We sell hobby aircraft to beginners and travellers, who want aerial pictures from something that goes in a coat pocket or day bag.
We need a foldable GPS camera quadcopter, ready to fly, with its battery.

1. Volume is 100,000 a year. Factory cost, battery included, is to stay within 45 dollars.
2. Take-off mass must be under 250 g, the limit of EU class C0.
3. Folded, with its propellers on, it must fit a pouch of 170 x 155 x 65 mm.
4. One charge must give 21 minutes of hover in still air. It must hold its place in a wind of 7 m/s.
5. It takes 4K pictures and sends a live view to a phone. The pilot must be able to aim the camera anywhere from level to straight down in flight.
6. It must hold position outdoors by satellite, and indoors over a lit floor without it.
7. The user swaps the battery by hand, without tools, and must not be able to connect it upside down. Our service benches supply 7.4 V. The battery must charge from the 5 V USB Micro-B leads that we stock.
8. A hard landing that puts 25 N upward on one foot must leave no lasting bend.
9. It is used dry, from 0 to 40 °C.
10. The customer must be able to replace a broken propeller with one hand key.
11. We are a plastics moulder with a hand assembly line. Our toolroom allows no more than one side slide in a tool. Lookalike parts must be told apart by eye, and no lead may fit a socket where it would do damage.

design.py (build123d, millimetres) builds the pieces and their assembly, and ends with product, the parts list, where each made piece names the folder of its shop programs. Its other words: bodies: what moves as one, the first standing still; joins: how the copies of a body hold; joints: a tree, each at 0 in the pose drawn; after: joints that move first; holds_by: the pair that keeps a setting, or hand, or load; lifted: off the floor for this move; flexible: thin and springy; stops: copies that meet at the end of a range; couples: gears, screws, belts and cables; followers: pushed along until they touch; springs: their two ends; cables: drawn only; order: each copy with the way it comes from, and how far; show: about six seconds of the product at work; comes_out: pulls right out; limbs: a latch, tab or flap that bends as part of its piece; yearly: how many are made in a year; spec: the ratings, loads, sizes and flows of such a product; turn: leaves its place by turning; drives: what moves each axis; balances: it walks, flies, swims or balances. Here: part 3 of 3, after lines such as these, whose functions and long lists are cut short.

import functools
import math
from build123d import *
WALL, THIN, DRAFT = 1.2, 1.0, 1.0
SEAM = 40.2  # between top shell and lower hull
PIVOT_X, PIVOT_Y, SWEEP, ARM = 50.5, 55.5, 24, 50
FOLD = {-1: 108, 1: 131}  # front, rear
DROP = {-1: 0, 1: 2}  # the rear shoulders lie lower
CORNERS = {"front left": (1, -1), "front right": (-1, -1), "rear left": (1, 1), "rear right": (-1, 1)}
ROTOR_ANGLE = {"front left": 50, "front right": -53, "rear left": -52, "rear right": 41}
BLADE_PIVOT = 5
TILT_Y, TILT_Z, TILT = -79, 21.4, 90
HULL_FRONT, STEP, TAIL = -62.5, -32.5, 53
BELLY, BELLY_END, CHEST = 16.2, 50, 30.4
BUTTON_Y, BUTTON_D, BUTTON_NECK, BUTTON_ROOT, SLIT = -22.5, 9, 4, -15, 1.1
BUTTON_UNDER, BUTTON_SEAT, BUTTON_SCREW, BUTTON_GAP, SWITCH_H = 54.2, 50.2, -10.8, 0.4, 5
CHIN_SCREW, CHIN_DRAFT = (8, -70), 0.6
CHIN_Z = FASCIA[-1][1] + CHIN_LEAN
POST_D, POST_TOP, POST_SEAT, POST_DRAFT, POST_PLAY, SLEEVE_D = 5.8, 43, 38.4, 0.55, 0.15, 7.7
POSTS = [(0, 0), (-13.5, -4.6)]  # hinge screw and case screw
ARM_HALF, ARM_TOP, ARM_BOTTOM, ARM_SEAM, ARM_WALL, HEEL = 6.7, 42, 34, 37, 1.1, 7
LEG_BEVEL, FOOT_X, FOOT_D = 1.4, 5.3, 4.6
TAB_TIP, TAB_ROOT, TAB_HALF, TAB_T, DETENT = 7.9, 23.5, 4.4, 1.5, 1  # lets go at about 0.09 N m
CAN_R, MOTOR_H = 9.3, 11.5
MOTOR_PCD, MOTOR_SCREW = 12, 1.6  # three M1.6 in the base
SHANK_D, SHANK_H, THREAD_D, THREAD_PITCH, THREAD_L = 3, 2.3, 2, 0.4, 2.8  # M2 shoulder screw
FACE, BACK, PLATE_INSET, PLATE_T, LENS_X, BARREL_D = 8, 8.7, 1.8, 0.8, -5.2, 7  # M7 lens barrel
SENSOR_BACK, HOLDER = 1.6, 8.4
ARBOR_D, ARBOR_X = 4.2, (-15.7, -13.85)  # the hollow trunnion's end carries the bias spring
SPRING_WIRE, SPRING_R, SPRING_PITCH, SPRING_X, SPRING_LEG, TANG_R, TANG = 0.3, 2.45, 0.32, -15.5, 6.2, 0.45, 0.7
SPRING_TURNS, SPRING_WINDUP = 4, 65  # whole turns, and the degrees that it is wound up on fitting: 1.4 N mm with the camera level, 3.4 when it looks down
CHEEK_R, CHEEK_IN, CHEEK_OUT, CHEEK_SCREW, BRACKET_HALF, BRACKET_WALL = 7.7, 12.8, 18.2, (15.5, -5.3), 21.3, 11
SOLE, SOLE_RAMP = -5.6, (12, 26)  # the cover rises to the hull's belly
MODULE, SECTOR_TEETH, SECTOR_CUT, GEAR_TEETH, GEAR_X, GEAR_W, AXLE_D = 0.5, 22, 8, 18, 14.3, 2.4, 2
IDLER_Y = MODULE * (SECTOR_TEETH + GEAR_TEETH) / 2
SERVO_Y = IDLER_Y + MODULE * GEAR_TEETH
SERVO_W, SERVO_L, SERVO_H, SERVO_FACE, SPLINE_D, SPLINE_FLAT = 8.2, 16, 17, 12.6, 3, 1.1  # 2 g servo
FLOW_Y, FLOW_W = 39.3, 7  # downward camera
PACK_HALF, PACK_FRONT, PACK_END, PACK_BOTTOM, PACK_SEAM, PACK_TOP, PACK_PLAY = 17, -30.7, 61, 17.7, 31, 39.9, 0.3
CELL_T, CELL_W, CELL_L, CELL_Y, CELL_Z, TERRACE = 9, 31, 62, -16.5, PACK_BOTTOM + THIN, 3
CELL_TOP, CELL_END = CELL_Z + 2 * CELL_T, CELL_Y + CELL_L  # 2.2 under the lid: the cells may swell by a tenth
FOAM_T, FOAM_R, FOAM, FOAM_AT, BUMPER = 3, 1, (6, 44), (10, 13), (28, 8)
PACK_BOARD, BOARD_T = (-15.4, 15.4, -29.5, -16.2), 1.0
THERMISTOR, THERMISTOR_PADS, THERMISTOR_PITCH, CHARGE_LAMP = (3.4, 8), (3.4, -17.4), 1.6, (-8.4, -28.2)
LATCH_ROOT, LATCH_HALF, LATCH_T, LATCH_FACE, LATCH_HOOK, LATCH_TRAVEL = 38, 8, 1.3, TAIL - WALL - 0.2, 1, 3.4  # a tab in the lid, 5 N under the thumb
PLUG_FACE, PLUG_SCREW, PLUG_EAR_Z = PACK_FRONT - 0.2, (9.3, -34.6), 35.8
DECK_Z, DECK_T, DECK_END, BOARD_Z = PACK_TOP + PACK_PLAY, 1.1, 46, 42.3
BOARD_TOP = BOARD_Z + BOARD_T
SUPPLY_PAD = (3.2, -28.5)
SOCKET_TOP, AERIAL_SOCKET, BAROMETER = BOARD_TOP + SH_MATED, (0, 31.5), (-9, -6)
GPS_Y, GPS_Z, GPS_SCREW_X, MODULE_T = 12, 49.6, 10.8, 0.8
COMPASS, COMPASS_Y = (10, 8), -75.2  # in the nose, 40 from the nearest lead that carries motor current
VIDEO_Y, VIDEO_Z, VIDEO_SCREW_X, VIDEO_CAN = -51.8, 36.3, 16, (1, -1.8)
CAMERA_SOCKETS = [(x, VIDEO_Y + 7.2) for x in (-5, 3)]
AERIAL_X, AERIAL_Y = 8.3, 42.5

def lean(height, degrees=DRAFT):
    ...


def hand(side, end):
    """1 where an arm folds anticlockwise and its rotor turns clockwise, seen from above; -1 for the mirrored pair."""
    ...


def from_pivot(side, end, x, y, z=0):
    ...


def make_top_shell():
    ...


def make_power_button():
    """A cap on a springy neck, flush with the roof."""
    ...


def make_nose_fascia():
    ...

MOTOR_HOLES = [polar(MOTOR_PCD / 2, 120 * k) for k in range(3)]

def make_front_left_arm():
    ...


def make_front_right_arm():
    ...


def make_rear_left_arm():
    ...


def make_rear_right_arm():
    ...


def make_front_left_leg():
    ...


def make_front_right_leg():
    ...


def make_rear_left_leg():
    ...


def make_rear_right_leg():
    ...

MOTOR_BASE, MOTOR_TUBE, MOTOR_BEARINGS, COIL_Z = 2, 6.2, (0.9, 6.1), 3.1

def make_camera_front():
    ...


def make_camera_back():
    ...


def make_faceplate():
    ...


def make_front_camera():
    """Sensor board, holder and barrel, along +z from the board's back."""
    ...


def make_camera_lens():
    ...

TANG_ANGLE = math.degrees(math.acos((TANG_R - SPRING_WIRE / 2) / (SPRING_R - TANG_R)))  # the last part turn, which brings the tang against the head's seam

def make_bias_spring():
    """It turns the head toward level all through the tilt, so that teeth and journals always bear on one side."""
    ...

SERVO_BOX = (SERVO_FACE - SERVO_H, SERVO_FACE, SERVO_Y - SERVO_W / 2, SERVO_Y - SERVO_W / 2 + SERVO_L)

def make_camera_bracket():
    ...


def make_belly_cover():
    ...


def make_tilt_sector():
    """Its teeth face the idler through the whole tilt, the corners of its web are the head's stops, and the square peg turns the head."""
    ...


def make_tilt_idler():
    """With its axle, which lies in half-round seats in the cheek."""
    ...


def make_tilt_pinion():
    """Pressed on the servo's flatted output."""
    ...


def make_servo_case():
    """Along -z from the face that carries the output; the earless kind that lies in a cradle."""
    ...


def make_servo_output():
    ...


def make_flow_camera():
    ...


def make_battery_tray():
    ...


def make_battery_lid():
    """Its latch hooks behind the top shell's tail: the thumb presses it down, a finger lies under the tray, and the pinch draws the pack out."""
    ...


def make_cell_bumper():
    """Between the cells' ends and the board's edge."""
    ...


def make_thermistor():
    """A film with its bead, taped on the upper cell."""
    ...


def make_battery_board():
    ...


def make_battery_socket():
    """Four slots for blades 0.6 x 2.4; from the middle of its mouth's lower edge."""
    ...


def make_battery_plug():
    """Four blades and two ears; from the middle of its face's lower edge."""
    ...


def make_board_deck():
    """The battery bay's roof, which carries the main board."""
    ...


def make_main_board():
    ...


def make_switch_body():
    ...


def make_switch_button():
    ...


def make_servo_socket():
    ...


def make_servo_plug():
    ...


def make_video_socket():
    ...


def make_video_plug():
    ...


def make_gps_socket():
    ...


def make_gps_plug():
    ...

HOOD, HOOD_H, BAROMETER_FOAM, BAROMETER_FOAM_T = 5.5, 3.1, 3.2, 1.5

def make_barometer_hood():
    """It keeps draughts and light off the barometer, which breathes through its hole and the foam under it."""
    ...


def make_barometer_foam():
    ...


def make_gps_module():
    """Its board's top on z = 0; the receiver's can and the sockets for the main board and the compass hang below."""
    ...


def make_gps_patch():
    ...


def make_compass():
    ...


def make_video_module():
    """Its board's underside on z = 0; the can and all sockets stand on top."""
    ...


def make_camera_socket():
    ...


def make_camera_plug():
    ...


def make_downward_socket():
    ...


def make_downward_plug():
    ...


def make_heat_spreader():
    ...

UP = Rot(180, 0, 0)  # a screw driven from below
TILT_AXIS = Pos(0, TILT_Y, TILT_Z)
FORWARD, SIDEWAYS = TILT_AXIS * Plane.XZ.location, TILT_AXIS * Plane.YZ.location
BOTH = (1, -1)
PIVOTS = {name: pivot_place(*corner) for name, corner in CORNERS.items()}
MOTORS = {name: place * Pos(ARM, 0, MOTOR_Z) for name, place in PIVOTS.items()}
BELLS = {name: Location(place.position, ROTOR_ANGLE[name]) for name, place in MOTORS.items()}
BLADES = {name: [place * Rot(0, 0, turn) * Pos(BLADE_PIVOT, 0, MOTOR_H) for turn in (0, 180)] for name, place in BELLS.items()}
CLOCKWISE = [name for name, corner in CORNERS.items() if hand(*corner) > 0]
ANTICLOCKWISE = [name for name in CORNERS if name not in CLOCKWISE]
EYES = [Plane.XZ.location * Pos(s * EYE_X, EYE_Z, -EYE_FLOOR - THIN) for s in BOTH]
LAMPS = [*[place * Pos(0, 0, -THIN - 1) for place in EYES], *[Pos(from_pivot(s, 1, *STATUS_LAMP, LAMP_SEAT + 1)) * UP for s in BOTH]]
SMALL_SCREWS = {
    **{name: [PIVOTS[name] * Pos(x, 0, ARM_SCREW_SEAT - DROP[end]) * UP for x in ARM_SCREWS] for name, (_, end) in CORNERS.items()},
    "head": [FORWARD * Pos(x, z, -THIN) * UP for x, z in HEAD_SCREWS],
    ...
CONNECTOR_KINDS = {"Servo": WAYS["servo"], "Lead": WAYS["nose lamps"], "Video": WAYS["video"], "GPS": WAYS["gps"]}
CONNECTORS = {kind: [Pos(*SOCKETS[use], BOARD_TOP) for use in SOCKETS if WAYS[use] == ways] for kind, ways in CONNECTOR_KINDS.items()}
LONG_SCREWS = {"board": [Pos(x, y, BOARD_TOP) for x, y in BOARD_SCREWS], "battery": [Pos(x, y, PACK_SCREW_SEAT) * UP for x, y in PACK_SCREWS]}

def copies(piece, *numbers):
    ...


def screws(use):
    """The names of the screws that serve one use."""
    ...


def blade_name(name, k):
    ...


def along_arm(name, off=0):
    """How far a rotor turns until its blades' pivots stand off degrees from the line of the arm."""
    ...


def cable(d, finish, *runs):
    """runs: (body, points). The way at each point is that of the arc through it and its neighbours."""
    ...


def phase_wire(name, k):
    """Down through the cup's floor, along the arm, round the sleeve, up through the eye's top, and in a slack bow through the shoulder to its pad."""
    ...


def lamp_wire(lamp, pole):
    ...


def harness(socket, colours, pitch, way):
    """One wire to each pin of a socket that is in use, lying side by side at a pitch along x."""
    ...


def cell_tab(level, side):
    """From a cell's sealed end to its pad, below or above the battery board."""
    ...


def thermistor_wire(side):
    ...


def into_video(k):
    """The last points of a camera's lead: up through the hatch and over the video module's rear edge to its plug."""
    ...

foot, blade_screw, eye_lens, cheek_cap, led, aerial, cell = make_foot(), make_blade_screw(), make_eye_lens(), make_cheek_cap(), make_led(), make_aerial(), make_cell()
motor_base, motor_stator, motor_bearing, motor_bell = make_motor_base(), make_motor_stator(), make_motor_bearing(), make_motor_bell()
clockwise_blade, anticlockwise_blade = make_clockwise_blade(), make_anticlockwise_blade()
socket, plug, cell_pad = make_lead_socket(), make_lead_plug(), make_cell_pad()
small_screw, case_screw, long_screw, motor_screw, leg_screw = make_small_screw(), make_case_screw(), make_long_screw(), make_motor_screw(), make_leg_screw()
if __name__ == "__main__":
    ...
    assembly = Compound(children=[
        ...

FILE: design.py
        Location() * make_top_shell(),  # Top shell-1
        Location() * make_power_button(),  # Power button-1
        Location() * make_nose_fascia(),  # Nose fascia-1
        *[place * eye_lens for place in EYES],  # Eye lens
        *[place * led for place in LAMPS],  # Lamp
        PIVOTS["front left"] * make_front_left_arm(),  # Front left arm-1
        PIVOTS["front right"] * make_front_right_arm(),  # Front right arm-1
        PIVOTS["rear left"] * make_rear_left_arm(),  # Rear left arm-1
        PIVOTS["rear right"] * make_rear_right_arm(),  # Rear right arm-1
        PIVOTS["front left"] * make_front_left_leg(),  # Front left leg-1
        PIVOTS["front right"] * make_front_right_leg(),  # Front right leg-1
        PIVOTS["rear left"] * make_rear_left_leg(),  # Rear left leg-1
        PIVOTS["rear right"] * make_rear_right_leg(),  # Rear right leg-1
        *[place * Pos(ARM + FOOT_X, 0, 0) * foot for place in PIVOTS.values()],  # Foot
        *[place * motor_base for place in MOTORS.values()],  # Motor base
        *[place * motor_stator for place in MOTORS.values()],  # Motor stator
        *[place * Pos(0, 0, z) * motor_bearing for place in MOTORS.values() for z in MOTOR_BEARINGS],  # Motor bearing
        *[place * motor_bell for place in BELLS.values()],  # Motor bell
        *[place * Pos(*MOTOR_HOLES[0], -WALL) * UP * motor_screw for place in MOTORS.values()],  # Motor screw
        *[place * Pos(*hole, -WALL - THIN) * UP * leg_screw for place in MOTORS.values() for hole in MOTOR_HOLES[1:]],  # Leg screw
        *[place * clockwise_blade for name in CLOCKWISE for place in BLADES[name]],  # Clockwise blade
        *[place * anticlockwise_blade for name in ANTICLOCKWISE for place in BLADES[name]],  # Anticlockwise blade
        *[place * blade_screw for pair in BLADES.values() for place in pair],  # Blade screw
        TILT_AXIS * make_camera_bracket(),  # Camera bracket-1
        TILT_AXIS * make_belly_cover(),  # Belly cover-1
        *[TILT_AXIS * Pos(s * CHEEK_OUT, 0, 0) * Rot(0, s * 90, 0) * cheek_cap for s in BOTH],  # Cheek cap
        TILT_AXIS * make_camera_front(),  # Camera front-1
        TILT_AXIS * make_camera_back(),  # Camera back-1
        FORWARD * Pos(0, 0, FACE - PLATE_T - 0.1) * make_faceplate(),  # Faceplate-1
        FORWARD * Pos(LENS_X, 0, SENSOR_BACK) * make_front_camera(),  # Front camera-1
        FORWARD * Pos(LENS_X, 0, FACE - 1.3) * make_camera_lens(),  # Camera lens-1
        SIDEWAYS * Pos(0, 0, GEAR_X) * make_tilt_sector(),  # Tilt sector-1

        SIDEWAYS * Pos(0, 0, SPRING_X) * make_bias_spring(),  # Bias spring-1
        SIDEWAYS * Pos(IDLER_Y, 0, GEAR_X) * make_tilt_idler(),  # Tilt idler-1
        SIDEWAYS * Pos(SERVO_Y, 0, GEAR_X) * make_tilt_pinion(),  # Tilt pinion-1
        SIDEWAYS * Pos(SERVO_Y, 0, SERVO_FACE) * make_servo_case(),  # Servo case-1
        SIDEWAYS * Pos(SERVO_Y, 0, SERVO_FACE) * make_servo_output(),  # Servo output-1
        TILT_AXIS * Pos(0, FLOW_Y, SOLE + THIN) * make_flow_camera(),  # Downward camera-1
        Location() * make_battery_tray(),  # Battery tray-1
        Location() * make_battery_lid(),  # Battery lid-1
        *[Pos(0, CELL_Y, CELL_Z + k * CELL_T) * cell for k in range(2)],  # Cell
        *[Pos(s * FOAM_AT[0], FOAM_AT[1], CELL_TOP) * cell_pad for s in BOTH],  # Cell pad
        Pos(0, CELL_Y + TERRACE, CELL_Z + CELL_T) * Plane.XZ.location * make_cell_bumper(),  # Cell bumper-1
        Pos(*THERMISTOR, CELL_TOP) * make_thermistor(),  # Thermistor-1
        Pos(0, 0, PACK_SEAM - BOARD_T) * make_battery_board(),  # Battery board-1
        Pos(0, PACK_FRONT + 0.1, PACK_SEAM) * make_battery_socket(),  # Battery socket-1
        Pos(0, PLUG_FACE, CHEST + WALL) * make_battery_plug(),  # Battery plug-1
        Location() * make_board_deck(),  # Board deck-1
        Pos(0, 0, BOARD_Z) * make_main_board(),  # Main board-1
        Pos(0, BUTTON_Y, BOARD_TOP) * make_switch_body(),  # Power switch-1
        Pos(0, BUTTON_Y, BOARD_TOP) * make_switch_button(),  # Switch button-1
        CONNECTORS["Servo"][0] * make_servo_socket(),  # Servo socket-1
        CONNECTORS["Servo"][0] * make_servo_plug(),  # Servo plug-1
        *[place * socket for place in CONNECTORS["Lead"]],  # Lead socket
        *[place * plug for place in CONNECTORS["Lead"]],  # Lead plug
        CONNECTORS["Video"][0] * make_video_socket(),  # Video socket-1
        CONNECTORS["Video"][0] * make_video_plug(),  # Video plug-1
        CONNECTORS["GPS"][0] * make_gps_socket(),  # GPS socket-1
        CONNECTORS["GPS"][0] * make_gps_plug(),  # GPS plug-1
        Pos(*BAROMETER, BOARD_TOP) * make_barometer_hood(),  # Barometer hood-1
        Pos(*BAROMETER, BOARD_TOP + HOOD_H - BAROMETER_FOAM_T) * make_barometer_foam(),  # Barometer foam-1
        Pos(0, GPS_Y, GPS_Z) * make_gps_module(),  # GPS module-1
        Pos(0, GPS_Y, GPS_Z) * make_gps_patch(),  # GPS patch-1
        Pos(0, COMPASS_Y, CHIN_Z + WALL + lean(CHIN_SCREW[1] - COMPASS_Y + 1, CHIN_DRAFT)) * Rot(-CHIN_DRAFT, 0, 0) * make_compass(),  # Compass-1
        Pos(0, VIDEO_Y, VIDEO_Z) * make_video_module(),  # Video module-1
        Pos(VIDEO_CAN[0], VIDEO_Y + VIDEO_CAN[1], VIDEO_Z + MODULE_T + 1.4) * make_heat_spreader(),  # Heat spreader-1
        Pos(*CAMERA_SOCKETS[0], VIDEO_Z + MODULE_T) * make_camera_socket(),  # Camera socket-1
        Pos(*CAMERA_SOCKETS[0], VIDEO_Z + MODULE_T) * make_camera_plug(),  # Camera plug-1
        Pos(*CAMERA_SOCKETS[1], VIDEO_Z + MODULE_T) * make_downward_socket(),  # Downward socket-1
        Pos(*CAMERA_SOCKETS[1], VIDEO_Z + MODULE_T) * make_downward_plug(),  # Downward plug-1
        *[Pos(s * AERIAL_X, AERIAL_Y, DECK_Z + DECK_T) * aerial for s in BOTH],  # Aerial
        *[place * small_screw for group in SMALL_SCREWS.values() for place in group],  # Small screw
        *[place * long_screw for group in LONG_SCREWS.values() for place in group],  # Long screw
        *[Pos(from_pivot(*corner, *at, POST_SEAT - DROP[corner[1]])) * UP * case_screw for corner in CORNERS.values() for at in POSTS],  # Case screw
    ])

GREY, BLACK = "#4b4c4e plastic", "#2c2d2f plastic"
MOTOR = "brushless outrunner motor 1503, 2700 KV, 7.4 V, 3.1 A"
SERVO = "sub-micro servo 2 g, 5 V, 0.02 N m, 150 deg"
CAMERA = "camera module 4K, M7 lens, with lead"
GPS = "GPS module 26 x 22, 3.3 V, with 15 x 15 x 2 patch aerial and a socket for the compass"
VIDEO = "5 GHz Wi-Fi video module for two cameras, of 24 and 16 ways, 5 V 2 W, with heat spreader"
SWITCH = "tactile switch 6 x 6 x 5, surface mount, 1.6 N"
NUMBERED = list(enumerate(CORNERS, 1))
BLADE_SWING = 134  # each way, until it meets the other blade
BUTTON_PRESS, LATCH_PRESS, TAB_LIFT = 4.3, 6.2, 4.3
SPIN, FULL_THRUST = 1440, 1.1  # at 14,000 rpm; the craft hovers on 0.6 N a rotor, at 10,300 rpm


def moulded(name, material, finish):
    return {name: {"folder": name.lower().replace(" ", "_"), "material": material, "finish": finish}}


def tapped(d, pitch, places, start, end):
    return [{"male": False, "d": d, "pitch": pitch, "from": [x, y, start], "to": [x, y, end]} for x, y in places]


def limb_of(name, part):
    return f"{name.capitalize()} {part}-1"


def motor_parts(n):
    return [f"Motor base-{n}", f"Motor stator-{n}", *copies("Motor bearing", 2 * n - 1, 2 * n)]


def connectors(half):
    return [f"{kind} {half}-{n + 1}" for kind, places in CONNECTORS.items() for n in range(len(places))]


def put(names, way=None, travel=30):
    return {"put": names, "from": list(way), "travel": travel} if way else {"put": names}


ABOVE, BELOW, AHEAD, BEHIND, LEFT, RIGHT = (0, 0, 1), (0, 0, -1), (0, -1, 0), (0, 1, 0), (1, 0, 0), (-1, 0, 0)
STOWED = {**{f"{name} rotor": SPIN + along_arm(name, 90) for name in CORNERS},
          **{f"{name} blade {k}": 90 * way * math.copysign(1, math.sin(math.radians(ROTOR_ANGLE[name] - hand(*CORNERS[name]) * along_arm(name, 90) - PIVOTS[name].orientation.Z)))
             for name in CORNERS for k, way in ((1, 1), (2, -1))}}

product = {
    "name": "Folding GPS camera quadcopter",
    "yearly": 100000,
    "pieces": {
        **moulded("Lower hull", "ABS", GREY), **moulded("Top shell", "ABS", GREY), **moulded("Power button", "ABS", GREY),
        **moulded("Nose fascia", "ABS", GREY), **moulded("Eye lens", "PC", "clear"),
        **{key: entry for name in CORNERS for part in ("arm", "leg") for key, entry in moulded(f"{name.capitalize()} {part}", "ABS", GREY).items()},
        **moulded("Foot", "TPE", BLACK), **moulded("Clockwise blade", "PA6-GF30", "#626365 plastic"), **moulded("Anticlockwise blade", "PA6-GF30", "#626365 plastic"),
        **moulded("Camera bracket", "ABS", BLACK), **moulded("Belly cover", "ABS", BLACK), **moulded("Cheek cap", "ABS", BLACK),
        **moulded("Camera front", "ABS", BLACK), **moulded("Camera back", "ABS", BLACK),
        **moulded("Tilt sector", "acetal (POM)", "white plastic"), **moulded("Tilt idler", "PA6", "white plastic"), **moulded("Tilt pinion", "acetal (POM)", "white plastic"),
        **moulded("Battery tray", "PC-ABS V0", GREY), **moulded("Battery lid", "PC-ABS V0", GREY), **moulded("Board deck", "ABS", BLACK), **moulded("Barometer hood", "ABS", BLACK),
        "Faceplate": {"folder": "faceplate", "material": "acrylic", "finish": "#1c1c1e plastic"},
        "Cell pad": {"folder": "cell_pad", "material": "foam", "finish": "black foam"},
        "Cell bumper": {"folder": "cell_bumper", "material": "foam", "finish": "black foam"},
        "Bias spring": {"folder": "bias_spring", "material": "spring steel", "finish": "steel", "flexible": True},
        "Barometer foam": {"folder": "barometer_foam", "material": "foam", "finish": "black foam"},
        "Blade screw": {"folder": "blade_screw", "material": "cold-heading steel C10C", "finish": "blackened steel",
                        "threads": [{"male": True, "d": THREAD_D, "pitch": THREAD_PITCH, "from": [0, 0, -THREAD_PITCH], "to": [0, 0, -THREAD_L]}]},
        "Main board": {"folder": "main_board", "material": "FR4", "finish": "green plastic"},
        "Battery board": {"folder": "battery_board", "material": "FR4", "finish": "green plastic"},
        "Motor base": {"bought": MOTOR, "material": "aluminium", "finish": "black anodised", "grams": 1.1, "threads": tapped(MOTOR_SCREW, 0.35, MOTOR_HOLES, 0, MOTOR_BASE)},
        "Motor stator": {"bought": MOTOR, "material": "copper on silicon steel", "finish": "copper", "grams": 3.0},
        "Motor bearing": {"bought": MOTOR, "material": "steel", "finish": "steel", "grams": 0.2},
        "Motor bell": {"bought": MOTOR, "material": "aluminium and steel", "finish": "aluminium", "grams": 4.2,
                       "threads": tapped(THREAD_D, THREAD_PITCH, [(BLADE_PIVOT, 0), (-BLADE_PIVOT, 0)], MOTOR_H - THREAD_PITCH - 0.1, MOTOR_H - THREAD_L)},
        "Servo case": {"bought": SERVO, "material": "ABS", "finish": "blue plastic", "grams": 2.0},
        "Servo output": {"bought": SERVO, "material": "acetal", "finish": "white plastic", "grams": 0.1},
        "Front camera": {"bought": CAMERA, "material": "PC", "finish": "black plastic", "grams": 0.9},
        "Camera lens": {"bought": CAMERA, "material": "glass", "finish": "#35508f plastic", "grams": 0.05},
        "Downward camera": {"bought": "optical-flow camera module 7 x 7, with lead", "material": "PC", "finish": "black plastic", "grams": 0.4},
        "GPS module": {"bought": GPS, "material": "FR4", "finish": "blue plastic", "grams": 1.8},
        "GPS patch": {"bought": GPS, "material": "ceramic", "finish": "#d8c3a0 plastic", "grams": 2.0},
        "Compass": {"bought": "three-axis compass module 10 x 8, 3.3 V, I2C, with lead and plug", "material": "FR4", "finish": "blue plastic", "grams": 0.2},
        **{f"{use} {half}": {"bought": f"board-to-board connector pair, 0.4 pitch, {ways} ways", "material": "PA6", "finish": "black plastic", "grams": grams}
           for use, ways, grams in (("Camera", 24, 0.03), ("Downward", 16, 0.02)) for half in ("socket", "plug")},
        "Thermistor": {"bought": "film NTC thermistor 100k, B 4100, with leads", "material": "PET", "finish": "#b8742c plastic", "grams": 0.05},
        "Video module": {"bought": VIDEO, "material": "FR4", "finish": "blue plastic", "grams": 2.6},
        "Heat spreader": {"bought": VIDEO, "material": "aluminium", "finish": "aluminium", "grams": 0.7},
        "Aerial": {"bought": "self-adhesive film aerial 15 x 6, 2.4 and 5 GHz, with coaxial lead", "material": "PET", "finish": "black plastic", "grams": 0.1},
        "Cell": {"bought": "lithium polymer pouch cell 903162, 3.7 V, 2200 mAh, 8 C, 3 mm tabs: plus 12.4 and minus 6.8 off the middle", "material": "lithium pouch", "finish": "aluminium", "grams": 37},
        "Battery socket": {"bought": "battery blade socket, 4 ways, 2.5 pitch, 15 A", "material": "PA6", "finish": "black plastic", "grams": 0.7},
        "Battery plug": {"bought": "battery blade plug with ears, 4 ways, 2.5 pitch, 15 A", "material": "PA6", "finish": "black plastic", "grams": 0.9},
        "Power switch": {"bought": SWITCH, "material": "pa6", "finish": "black plastic", "grams": 0.25},
        "Switch button": {"bought": SWITCH, "material": "pom", "finish": "grey plastic", "grams": 0.03},
        **{f"{kind} {half}": {"bought": f"JST SH connector pair, top entry, {ways} ways, 1 A", "material": "PA6", "finish": finish, "grams": 0.015 * ways}
           for kind, ways in CONNECTOR_KINDS.items() for half, finish in (("socket", "#efe6cf plastic"), ("plug", "white plastic"))},
        "Lamp": {"bought": "LED 3", "finish": "clear"},
        "Small screw": {"bought": "TAPPING 1.4x5"}, "Case screw": {"bought": "TAPPING 1.7x6", "finish": "blackened steel"}, "Long screw": {"bought": "TAPPING 1.7x8"},
        "Motor screw": {"bought": "ISO7045 M1.6x3"}, "Leg screw": {"bought": "ISO7045 M1.6x4", "finish": "blackened steel"},
    },
    "bodies": {
        "hull": ["Lower hull-1", "Top shell-1"],
        **{f"{name} arm": [limb_of(name, "arm"), limb_of(name, "leg"), f"Foot-{n}", *motor_parts(n), f"Motor screw-{n}", *copies("Leg screw", 2 * n - 1, 2 * n), *screws(name)] for n, name in NUMBERED},
        **{f"{name} bell": [f"Motor bell-{n}", *copies("Blade screw", 2 * n - 1, 2 * n)] for n, name in NUMBERED},
        **{f"{name} blade {k}": [blade_name(name, k)] for name in CORNERS for k in (1, 2)},
        "camera": ["Camera front-1", "Camera back-1", "Faceplate-1", "Front camera-1", "Camera lens-1", "Tilt sector-1", *screws("head")],
        "idler": ["Tilt idler-1"],
        "pinion": ["Tilt pinion-1", "Servo output-1"],
        "battery": ["Battery tray-1", "Battery lid-1", "Cell-1", "Cell-2", "Cell pad-1", "Cell pad-2", "Cell bumper-1", "Thermistor-1", "Battery board-1", "Battery socket-1", *screws("battery")],
        "switch button": ["Switch button-1"],
    },
    # At the cells, foams, thermistor, compass, aerials and faceplate the glue is adhesive tape
    "joins": [
        *[[f"Foot-{n}", limb_of(name, "leg"), "snap"] for n, name in NUMBERED],
        *[join for n in (1, 2) for join in ([f"Eye lens-{n}", "Nose fascia-1", "glue"], [f"Lamp-{n}", f"Eye lens-{n}", "glue"], [f"Lamp-{n + 2}", "Lower hull-1", "glue"],
                                            [f"Cheek cap-{n}", "Camera bracket-1", "glue"], [f"Aerial-{n}", "Board deck-1", "glue"],
                                            [f"Cell pad-{n}", "Cell-2", "glue"], ["Cell bumper-1", f"Cell-{n}", "glue"])],
        *[[f"{use} socket-1", "Video module-1", "solder"] for use in ("Camera", "Downward")],
        ["Faceplate-1", "Camera front-1", "glue"], ["Front camera-1", "Camera front-1", "glue"], ["Camera lens-1", "Front camera-1", "glue"],
        ["Downward camera-1", "Belly cover-1", "glue"], ["Tilt pinion-1", "Servo output-1", "press"],
        ["Cell-1", "Cell-2", "glue"], ["Cell-1", "Battery tray-1", "glue"], ["Thermistor-1", "Cell-2", "glue"], ["Battery socket-1", "Battery board-1", "solder"], ["Compass-1", "Nose fascia-1", "glue"],
        ["Power switch-1", "Main board-1", "solder"], ["Barometer hood-1", "Main board-1", "glue"], ["Barometer foam-1", "Barometer hood-1", "glue"],
        *[[name, "Main board-1", "solder"] for name in connectors("socket")],
    ],
    "joints": [
        *[{"name": f"{name} fold", "type": "hinge", "on": "hull", "moves": f"{name} arm", "at": list(from_pivot(side, end, 0, 0, ARM_SEAM)), "axis": [0, 0, hand(side, end)], "range": [0, FOLD[end]],
           "after": {f"{name} rotor": along_arm(name, 17 * (end > 0))}, "lifted": True, "holds_by": [limb_of(name, "leg"), "Lower hull-1"]} for name, (side, end) in CORNERS.items()],
        *[{"name": f"{name} rotor", "type": "hinge", "on": f"{name} arm", "moves": f"{name} bell", "at": list(MOTORS[name].position), "axis": [0, 0, -hand(*CORNERS[name])]} for name in CORNERS],
        *[{"name": f"{name} blade {k}", "type": "hinge", "on": f"{name} bell", "moves": f"{name} blade {k}", "at": list(place.position), "axis": [0, 0, 1], "range": [-BLADE_SWING, BLADE_SWING],
           "holds_by": "load"} for name in CORNERS for k, place in enumerate(BLADES[name], 1)],  # the spin flings each blade out, with about 50 N at full thrust
        {"name": "camera tilt", "type": "hinge", "on": "hull", "moves": "camera", "at": [0, TILT_Y, TILT_Z], "axis": [1, 0, 0], "range": [0, TILT]},
        {"name": "tilt idler", "type": "hinge", "on": "hull", "moves": "idler", "at": [GEAR_X, TILT_Y + IDLER_Y, TILT_Z], "axis": [1, 0, 0]},
        {"name": "tilt servo", "type": "hinge", "on": "hull", "moves": "pinion", "at": [GEAR_X, TILT_Y + SERVO_Y, TILT_Z], "axis": [1, 0, 0]},
        {"name": "battery slide", "type": "slide", "on": "hull", "moves": "battery", "at": [0, 0, PACK_SEAM], "axis": [0, 1, 0], "range": [0, TAIL - PACK_FRONT + 2], "comes_out": True,
         "after": {"battery latch": LATCH_PRESS}, "holds_by": ["Battery lid-1", "Top shell-1"]},
        {"name": "power switch", "type": "slide", "on": "hull", "moves": "switch button", "at": [0, BUTTON_Y, BOARD_TOP + SWITCH_H], "axis": [0, 0, -1], "range": [0, 0.25]},
    ],
    "limbs": [
        *[{"name": f"{name} detent", "of": limb_of(name, "leg"), "box": [[TAB_TIP - 0.3, -TAB_HALF - 0.1, ARM_BOTTOM - DROP[end] - DETENT - 0.3], [TAB_ROOT, TAB_HALF + 0.1, ARM_BOTTOM - DROP[end] + TAB_T + 0.1]],
           "at": list(from_pivot(side, end, TAB_ROOT, 0, ARM_BOTTOM - DROP[end] + TAB_T / 2)), "axis": list(PIVOTS[name].y_axis.direction), "range": [0, TAB_LIFT]} for name, (side, end) in CORNERS.items()],
        {"name": "battery latch", "of": "Battery lid-1", "box": [[-LATCH_HALF - 0.3, LATCH_ROOT, PACK_TOP - LATCH_T - 0.2], [LATCH_HALF + 0.3, PACK_END + 0.3, SEAM + LATCH_HOOK + 0.2]],
         "at": [0, LATCH_ROOT, PACK_TOP - LATCH_T / 2], "axis": [-1, 0, 0], "range": [0, LATCH_PRESS]},
        {"name": "power button", "of": "Power button-1", "box": [[-BUTTON_D, BUTTON_Y - BUTTON_D, BOARD_TOP], [BUTTON_D, BUTTON_ROOT + WALL + 0.1, 57]],
         "at": [0, BUTTON_ROOT + WALL + 0.1, BUTTON_SEAT - WALL / 2], "axis": [1, 0, 0], "range": [0, BUTTON_PRESS]},
    ],
    "followers": [
        *[{"joint": f"{name} detent", "between": [f"{name} detent", "Lower hull-1"], "toward": -1} for name in CORNERS],
        {"joint": "power switch", "between": ["Switch button-1", "power button"], "toward": -1},
    ],
    "springs": [{"copy": "Bias spring-1", "from": ["hull", [SPRING_X, TILT_Y + SPRING_R, TILT_Z - SPRING_LEG]],
                 "to": ["camera", [SPRING_X + SPRING_PITCH * (SPRING_TURNS + TANG_ANGLE / 360), TILT_Y - SPRING_WIRE / 2, TILT_Z + SPRING_R - TANG_R - TANG]]}],
    "stops": [
        *[{"joint": f"{name} fold", "at": at, "between": [limb_of(name, "arm"), "Lower hull-1"]} for name, (_, end) in CORNERS.items() for at in (0, FOLD[end])],
        {"joint": "battery slide", "at": 0, "between": ["Battery tray-1", "Lower hull-1"]},
    ],
    "couples": [
        {"follows": "tilt idler", "drive": "camera tilt", "ratio": -SECTOR_TEETH / GEAR_TEETH, "between": ["Tilt idler-1", "Tilt sector-1"]},
        {"follows": "tilt servo", "drive": "tilt idler", "ratio": -1, "between": ["Tilt pinion-1", "Tilt idler-1"]},
    ],
    "drives": [
        *[{"joint": f"{name} rotor", "by": [f"Motor stator-{n}", f"Motor bell-{n}"], "rated": 0.007, "peak": 0.010, "speed": 84000} for n, name in NUMBERED],
        {"joint": "camera tilt", "by": ["Servo case-1", "Servo output-1"], "rated": 0.010, "peak": 0.022, "speed": 30},
    ],
    "balances": True,
    # 7.4 V, 5.4 A in hover, 13 A at full thrust: cells > battery board (protection, the thermistor on the upper cell, and the USB charger with its lamp, still to be laid out) > socket > plug > two 1.8 leads > main board.
    # 7.4 V: four sensorless drivers (a controller and six power transistors each, 5 A) > three 0.8 phase wires > each motor (3.1 A at full thrust). No brakes, encoders or fans.
    # 5 V, 2 A, step-down converter, started by the power button (0.2 mA) and held on by the processor: tilt servo (0.3 A, with its own potentiometer), video module (0.4 A) and through it both cameras, four lamps (10 mA each).
    # 3.3 V, 0.6 A, regulator: processor, inertial sensor, barometer, 2.4 GHz receiver with its aerial, GPS module and through it the compass.
    # There is no stop button: the processor's ARMED line stops all four drivers, and pulling the battery cuts everything.
    "cables": [
        *[phase_wire(name, k) for name in CORNERS for k in (-1, 0, 1)],
        *[lamp_wire(lamp, pole) for lamp in range(4) for pole in BOTH],
        *[cell_tab(level, side) for level in (0, 1) for side in BOTH],
        *[thermistor_wire(side) for side in BOTH],
        *[cable(1.8, colour + " rubber", ("hull", [(s * SUPPLY_PAD[0], -36.2, PLUG_EAR_Z + THIN), (s * SUPPLY_PAD[0], -34.6, 42.4), (s * SUPPLY_PAD[0], SUPPLY_PAD[1], BOARD_TOP + 0.9)]))
          for s, colour in zip(BOTH, ("red", "black"))],
        cable(0.8, "black rubber", ("camera", [(-4, TILT_Y - SENSOR_BACK, TILT_Z), (-7.5, TILT_Y - 0.2, TILT_Z), (-13, TILT_Y - 0.6, TILT_Z)]),
              ("hull", [(ARBOR_X[0], TILT_Y + 0.5, TILT_Z), (-16.6, TILT_Y + 3.6, TILT_Z), (-16, -68, TILT_Z), (-15.5, -54, TILT_Z - 1.5), (-11.5, -44, TILT_Z - 1.5), (-6.5, -41.5, TILT_Z + 3), *into_video(0)])),
        cable(0.3, "#b8742c plastic", ("hull", [(0, TILT_Y + FLOW_Y, TILT_Z + SOLE + THIN + 4), (1, -37, 24.5), (2.4, -39.5, 27.5), *into_video(1)])),
        cable(1.2, "white rubber", ("hull", [(0, COMPASS_Y + COMPASS[1] / 2 - 1, CHIN_Z + WALL + 1.5), (0, -62, 44.5), (-1, -46, 48.5), (-5, -30, 51.5), (-6, -15, 51), (-2, -4, 47), (6, -2.5, 47.2), (8.5, GPS_Y - 10, GPS_Z - 1.8)])),
        *harness("servo", ("orange", "red", "brown"), -0.55, [(7, TILT_Y + SERVO_BOX[3], TILT_Z + 2.5), (7, -42.5, 27.5), (7, -41, 33), (7.2, -39.5, 42), (7.6, -32, 47.5), (8.5, -16, 49)]),
        *harness("video", ("red", "black", "white", "yellow"), 0.55, [(-12.5, VIDEO_Y + 8, VIDEO_Z + 2.2), (-10.5, -38.5, 42.5), (-9, -31, 47.5), (-9.5, -15, 49)]),
        *harness("gps", ("red", "black", "white", "yellow", "green", "blue"), -0.55,  # its loop lets the top shell be lifted off and unplugged
                 [(-9, GPS_Y - 5, GPS_Z - 1.8), (-10, GPS_Y, 46.5), (-13.4, 20, 46), (-14.4, 24.8, 46.6), (-14.4, 26.8, 48.9), (-14.4, 24.6, 51.2), (-14.4, 14, 51.6)]),
        cable(0.8, "grey rubber", ("hull", [(*AERIAL_SOCKET, BOARD_TOP + 1.6), (-2, 37, 44), (-AERIAL_X, AERIAL_Y - 2, DECK_Z + DECK_T + 0.7)])),
        cable(0.8, "grey rubber", ("hull", [(13, VIDEO_Y + 6, VIDEO_Z + 2.4), (12, -39.5, 45.5), (6.5, -28, 50.5), (6, -8, 47.5), (7.5, 12, 46), (7.5, 28, 46), (8, 37, 44.5), (AERIAL_X, AERIAL_Y - 2, DECK_Z + DECK_T + 0.7)])),
    ],
    # The cells' tabs and the thermistor are soldered to their board on the bench, in a nest that keeps cells and board in line and leaves both its faces free; this core then goes into the tray as one.
    # The phase wires are soldered by colour, which sets each rotor's direction, and with the supply leads once the main board is in.
    # The bias spring holds the head on its level stop while the idler rolls down the sector into its seats and the pinion slides into mesh, marks in line.
    # The GPS and nose lamps are plugged in with the top held over the hull
    "order": [
        *[{"group": f"{name} arm", "steps": [
            put([limb_of(name, "arm")]), put([*motor_parts(n), f"Motor bell-{n}"], ABOVE), put([f"Motor screw-{n}"], BELOW), put([limb_of(name, "leg")], BELOW),
            put([*copies("Leg screw", 2 * n - 1, 2 * n), *screws(name)], BELOW, 45), put([f"Foot-{n}"], BELOW)]} for n, name in NUMBERED],
        {"group": "head", "steps": [
            put(["Camera front-1"]), put(["Front camera-1", "Camera lens-1"], BEHIND), put(["Tilt sector-1"], BEHIND), put(["Camera back-1"], BEHIND), put(screws("head"), BEHIND), put(["Faceplate-1"], AHEAD),
            put(["Bias spring-1"], RIGHT)]},
        {"group": "servo", "steps": [put(["Servo case-1", "Servo output-1"]), put(["Tilt pinion-1"], LEFT)]},
        {"group": "camera unit", "steps": [
            put(["Belly cover-1"]), put(["Downward camera-1"], ABOVE), put(["@head"], ABOVE),
            {"put": ["Tilt idler-1"], "turn": {"at": [GEAR_X, TILT_Y + MODULE * SECTOR_TEETH / 2, TILT_Z], "axis": [1, 0, 0], "angle": 14}, "path": [[0, 1.5, 0.2], [0, 0, 25]]},
            {"put": ["@servo"], "path": [[-GEAR_W - 0.2, 0, 0], [0, 0, 25]]}, put(["Camera bracket-1"], ABOVE),
            put(screws("cheeks"), ABOVE), put(screws("belly cover"), BELOW), put(["Cheek cap-1"], LEFT), put(["Cheek cap-2"], RIGHT)]},
        {"group": "hood", "steps": [put(["Barometer hood-1"]), put(["Barometer foam-1"], BELOW)]},
        {"group": "main board", "steps": [put(["Main board-1"]), put(["Power switch-1", "Switch button-1"], ABOVE), put(connectors("socket"), ABOVE), put(["@hood"], ABOVE)]},
        {"group": "nose", "steps": [put(["Nose fascia-1"]), put(copies("Eye lens", 1, 2), BEHIND), put(copies("Lamp", 1, 2), BEHIND), put(["Compass-1"], BEHIND)]},
        {"group": "top", "steps": [
            put(["Top shell-1"]), put(["Power button-1"], BELOW), put(screws("button"), BELOW), put(["GPS module-1", "GPS patch-1"], BELOW), put(screws("gps"), BELOW), put(["@nose"], AHEAD), put(screws("fascia"), BELOW)]},
        {"group": "battery board", "steps": [put(["Battery board-1"]), put(["Battery socket-1"], ABOVE)]},
        {"group": "core", "steps": [put(["Cell-1"]), put(["Cell-2"], ABOVE), put(["Cell bumper-1"], AHEAD), put(["@battery board"], AHEAD), put(["Thermistor-1", *copies("Cell pad", 1, 2)], ABOVE)]},
        {"group": "battery", "steps": [put(["Battery tray-1"]), put(["@core"], ABOVE), put(["Battery lid-1"], ABOVE), put(screws("battery"), BELOW)]},
        {"group": "video", "steps": [put(["Video module-1", "Heat spreader-1"]), put(["Camera socket-1", "Downward socket-1"], ABOVE)]},
        put(["Lower hull-1"]), put(["@camera unit"], BELOW), put(screws("bracket"), ABOVE),
        put(["Battery plug-1"], ABOVE), put(screws("plug"), ABOVE), put(copies("Lamp", 3, 4), ABOVE), put(["@video"], ABOVE), put(screws("video"), ABOVE), put(["Camera plug-1", "Downward plug-1"], ABOVE),
        *[put([f"@{name} arm"], ABOVE) for name in CORNERS],
        put(["Board deck-1"], ABOVE), put(copies("Aerial", 1, 2), ABOVE), put(["@main board"], ABOVE), put(screws("board"), ABOVE), put(connectors("plug"), ABOVE),
        put(["@top"], ABOVE), put(copies("Case screw", *range(1, 9)), BELOW),
        put([blade_name(name, k) for name in CORNERS for k in (1, 2)], ABOVE), put(copies("Blade screw", *range(1, 9)), ABOVE),
        put(["@battery"], BEHIND, 90),
    ],
    "show": [
        {"move": {"power button": BUTTON_PRESS}, "seconds": 0.2},
        {"move": {"power button": 0}, "light": True, "seconds": 0.2},
        {"move": {**{f"{name} rotor": SPIN / 2 for name in CORNERS}, "camera tilt": TILT}, "seconds": 1.5, "steady": True},
        {"move": {**{f"{name} rotor": STOWED[f"{name} rotor"] for name in CORNERS}, "camera tilt": 0}, "seconds": 1.5, "steady": True},
        {"move": STOWED, "seconds": 0.7},
        {"move": {f"{name} fold": FOLD[end] for name, (_, end) in CORNERS.items() if end > 0}, "seconds": 1},
        {"move": {f"{name} fold": FOLD[end] for name, (_, end) in CORNERS.items() if end < 0}, "seconds": 1},
    ],
    "spec": {"grams": 250, "size": [None, None, 57], "volts": 7.4, "watts": 40, "run_hours": 0.35,
             "loads": [{"on": f"Motor bell-{n}", "newtons": FULL_THRUST, "way": list(ABOVE)} for n in (1, 3)]},  # the right arms are their mirror images
}
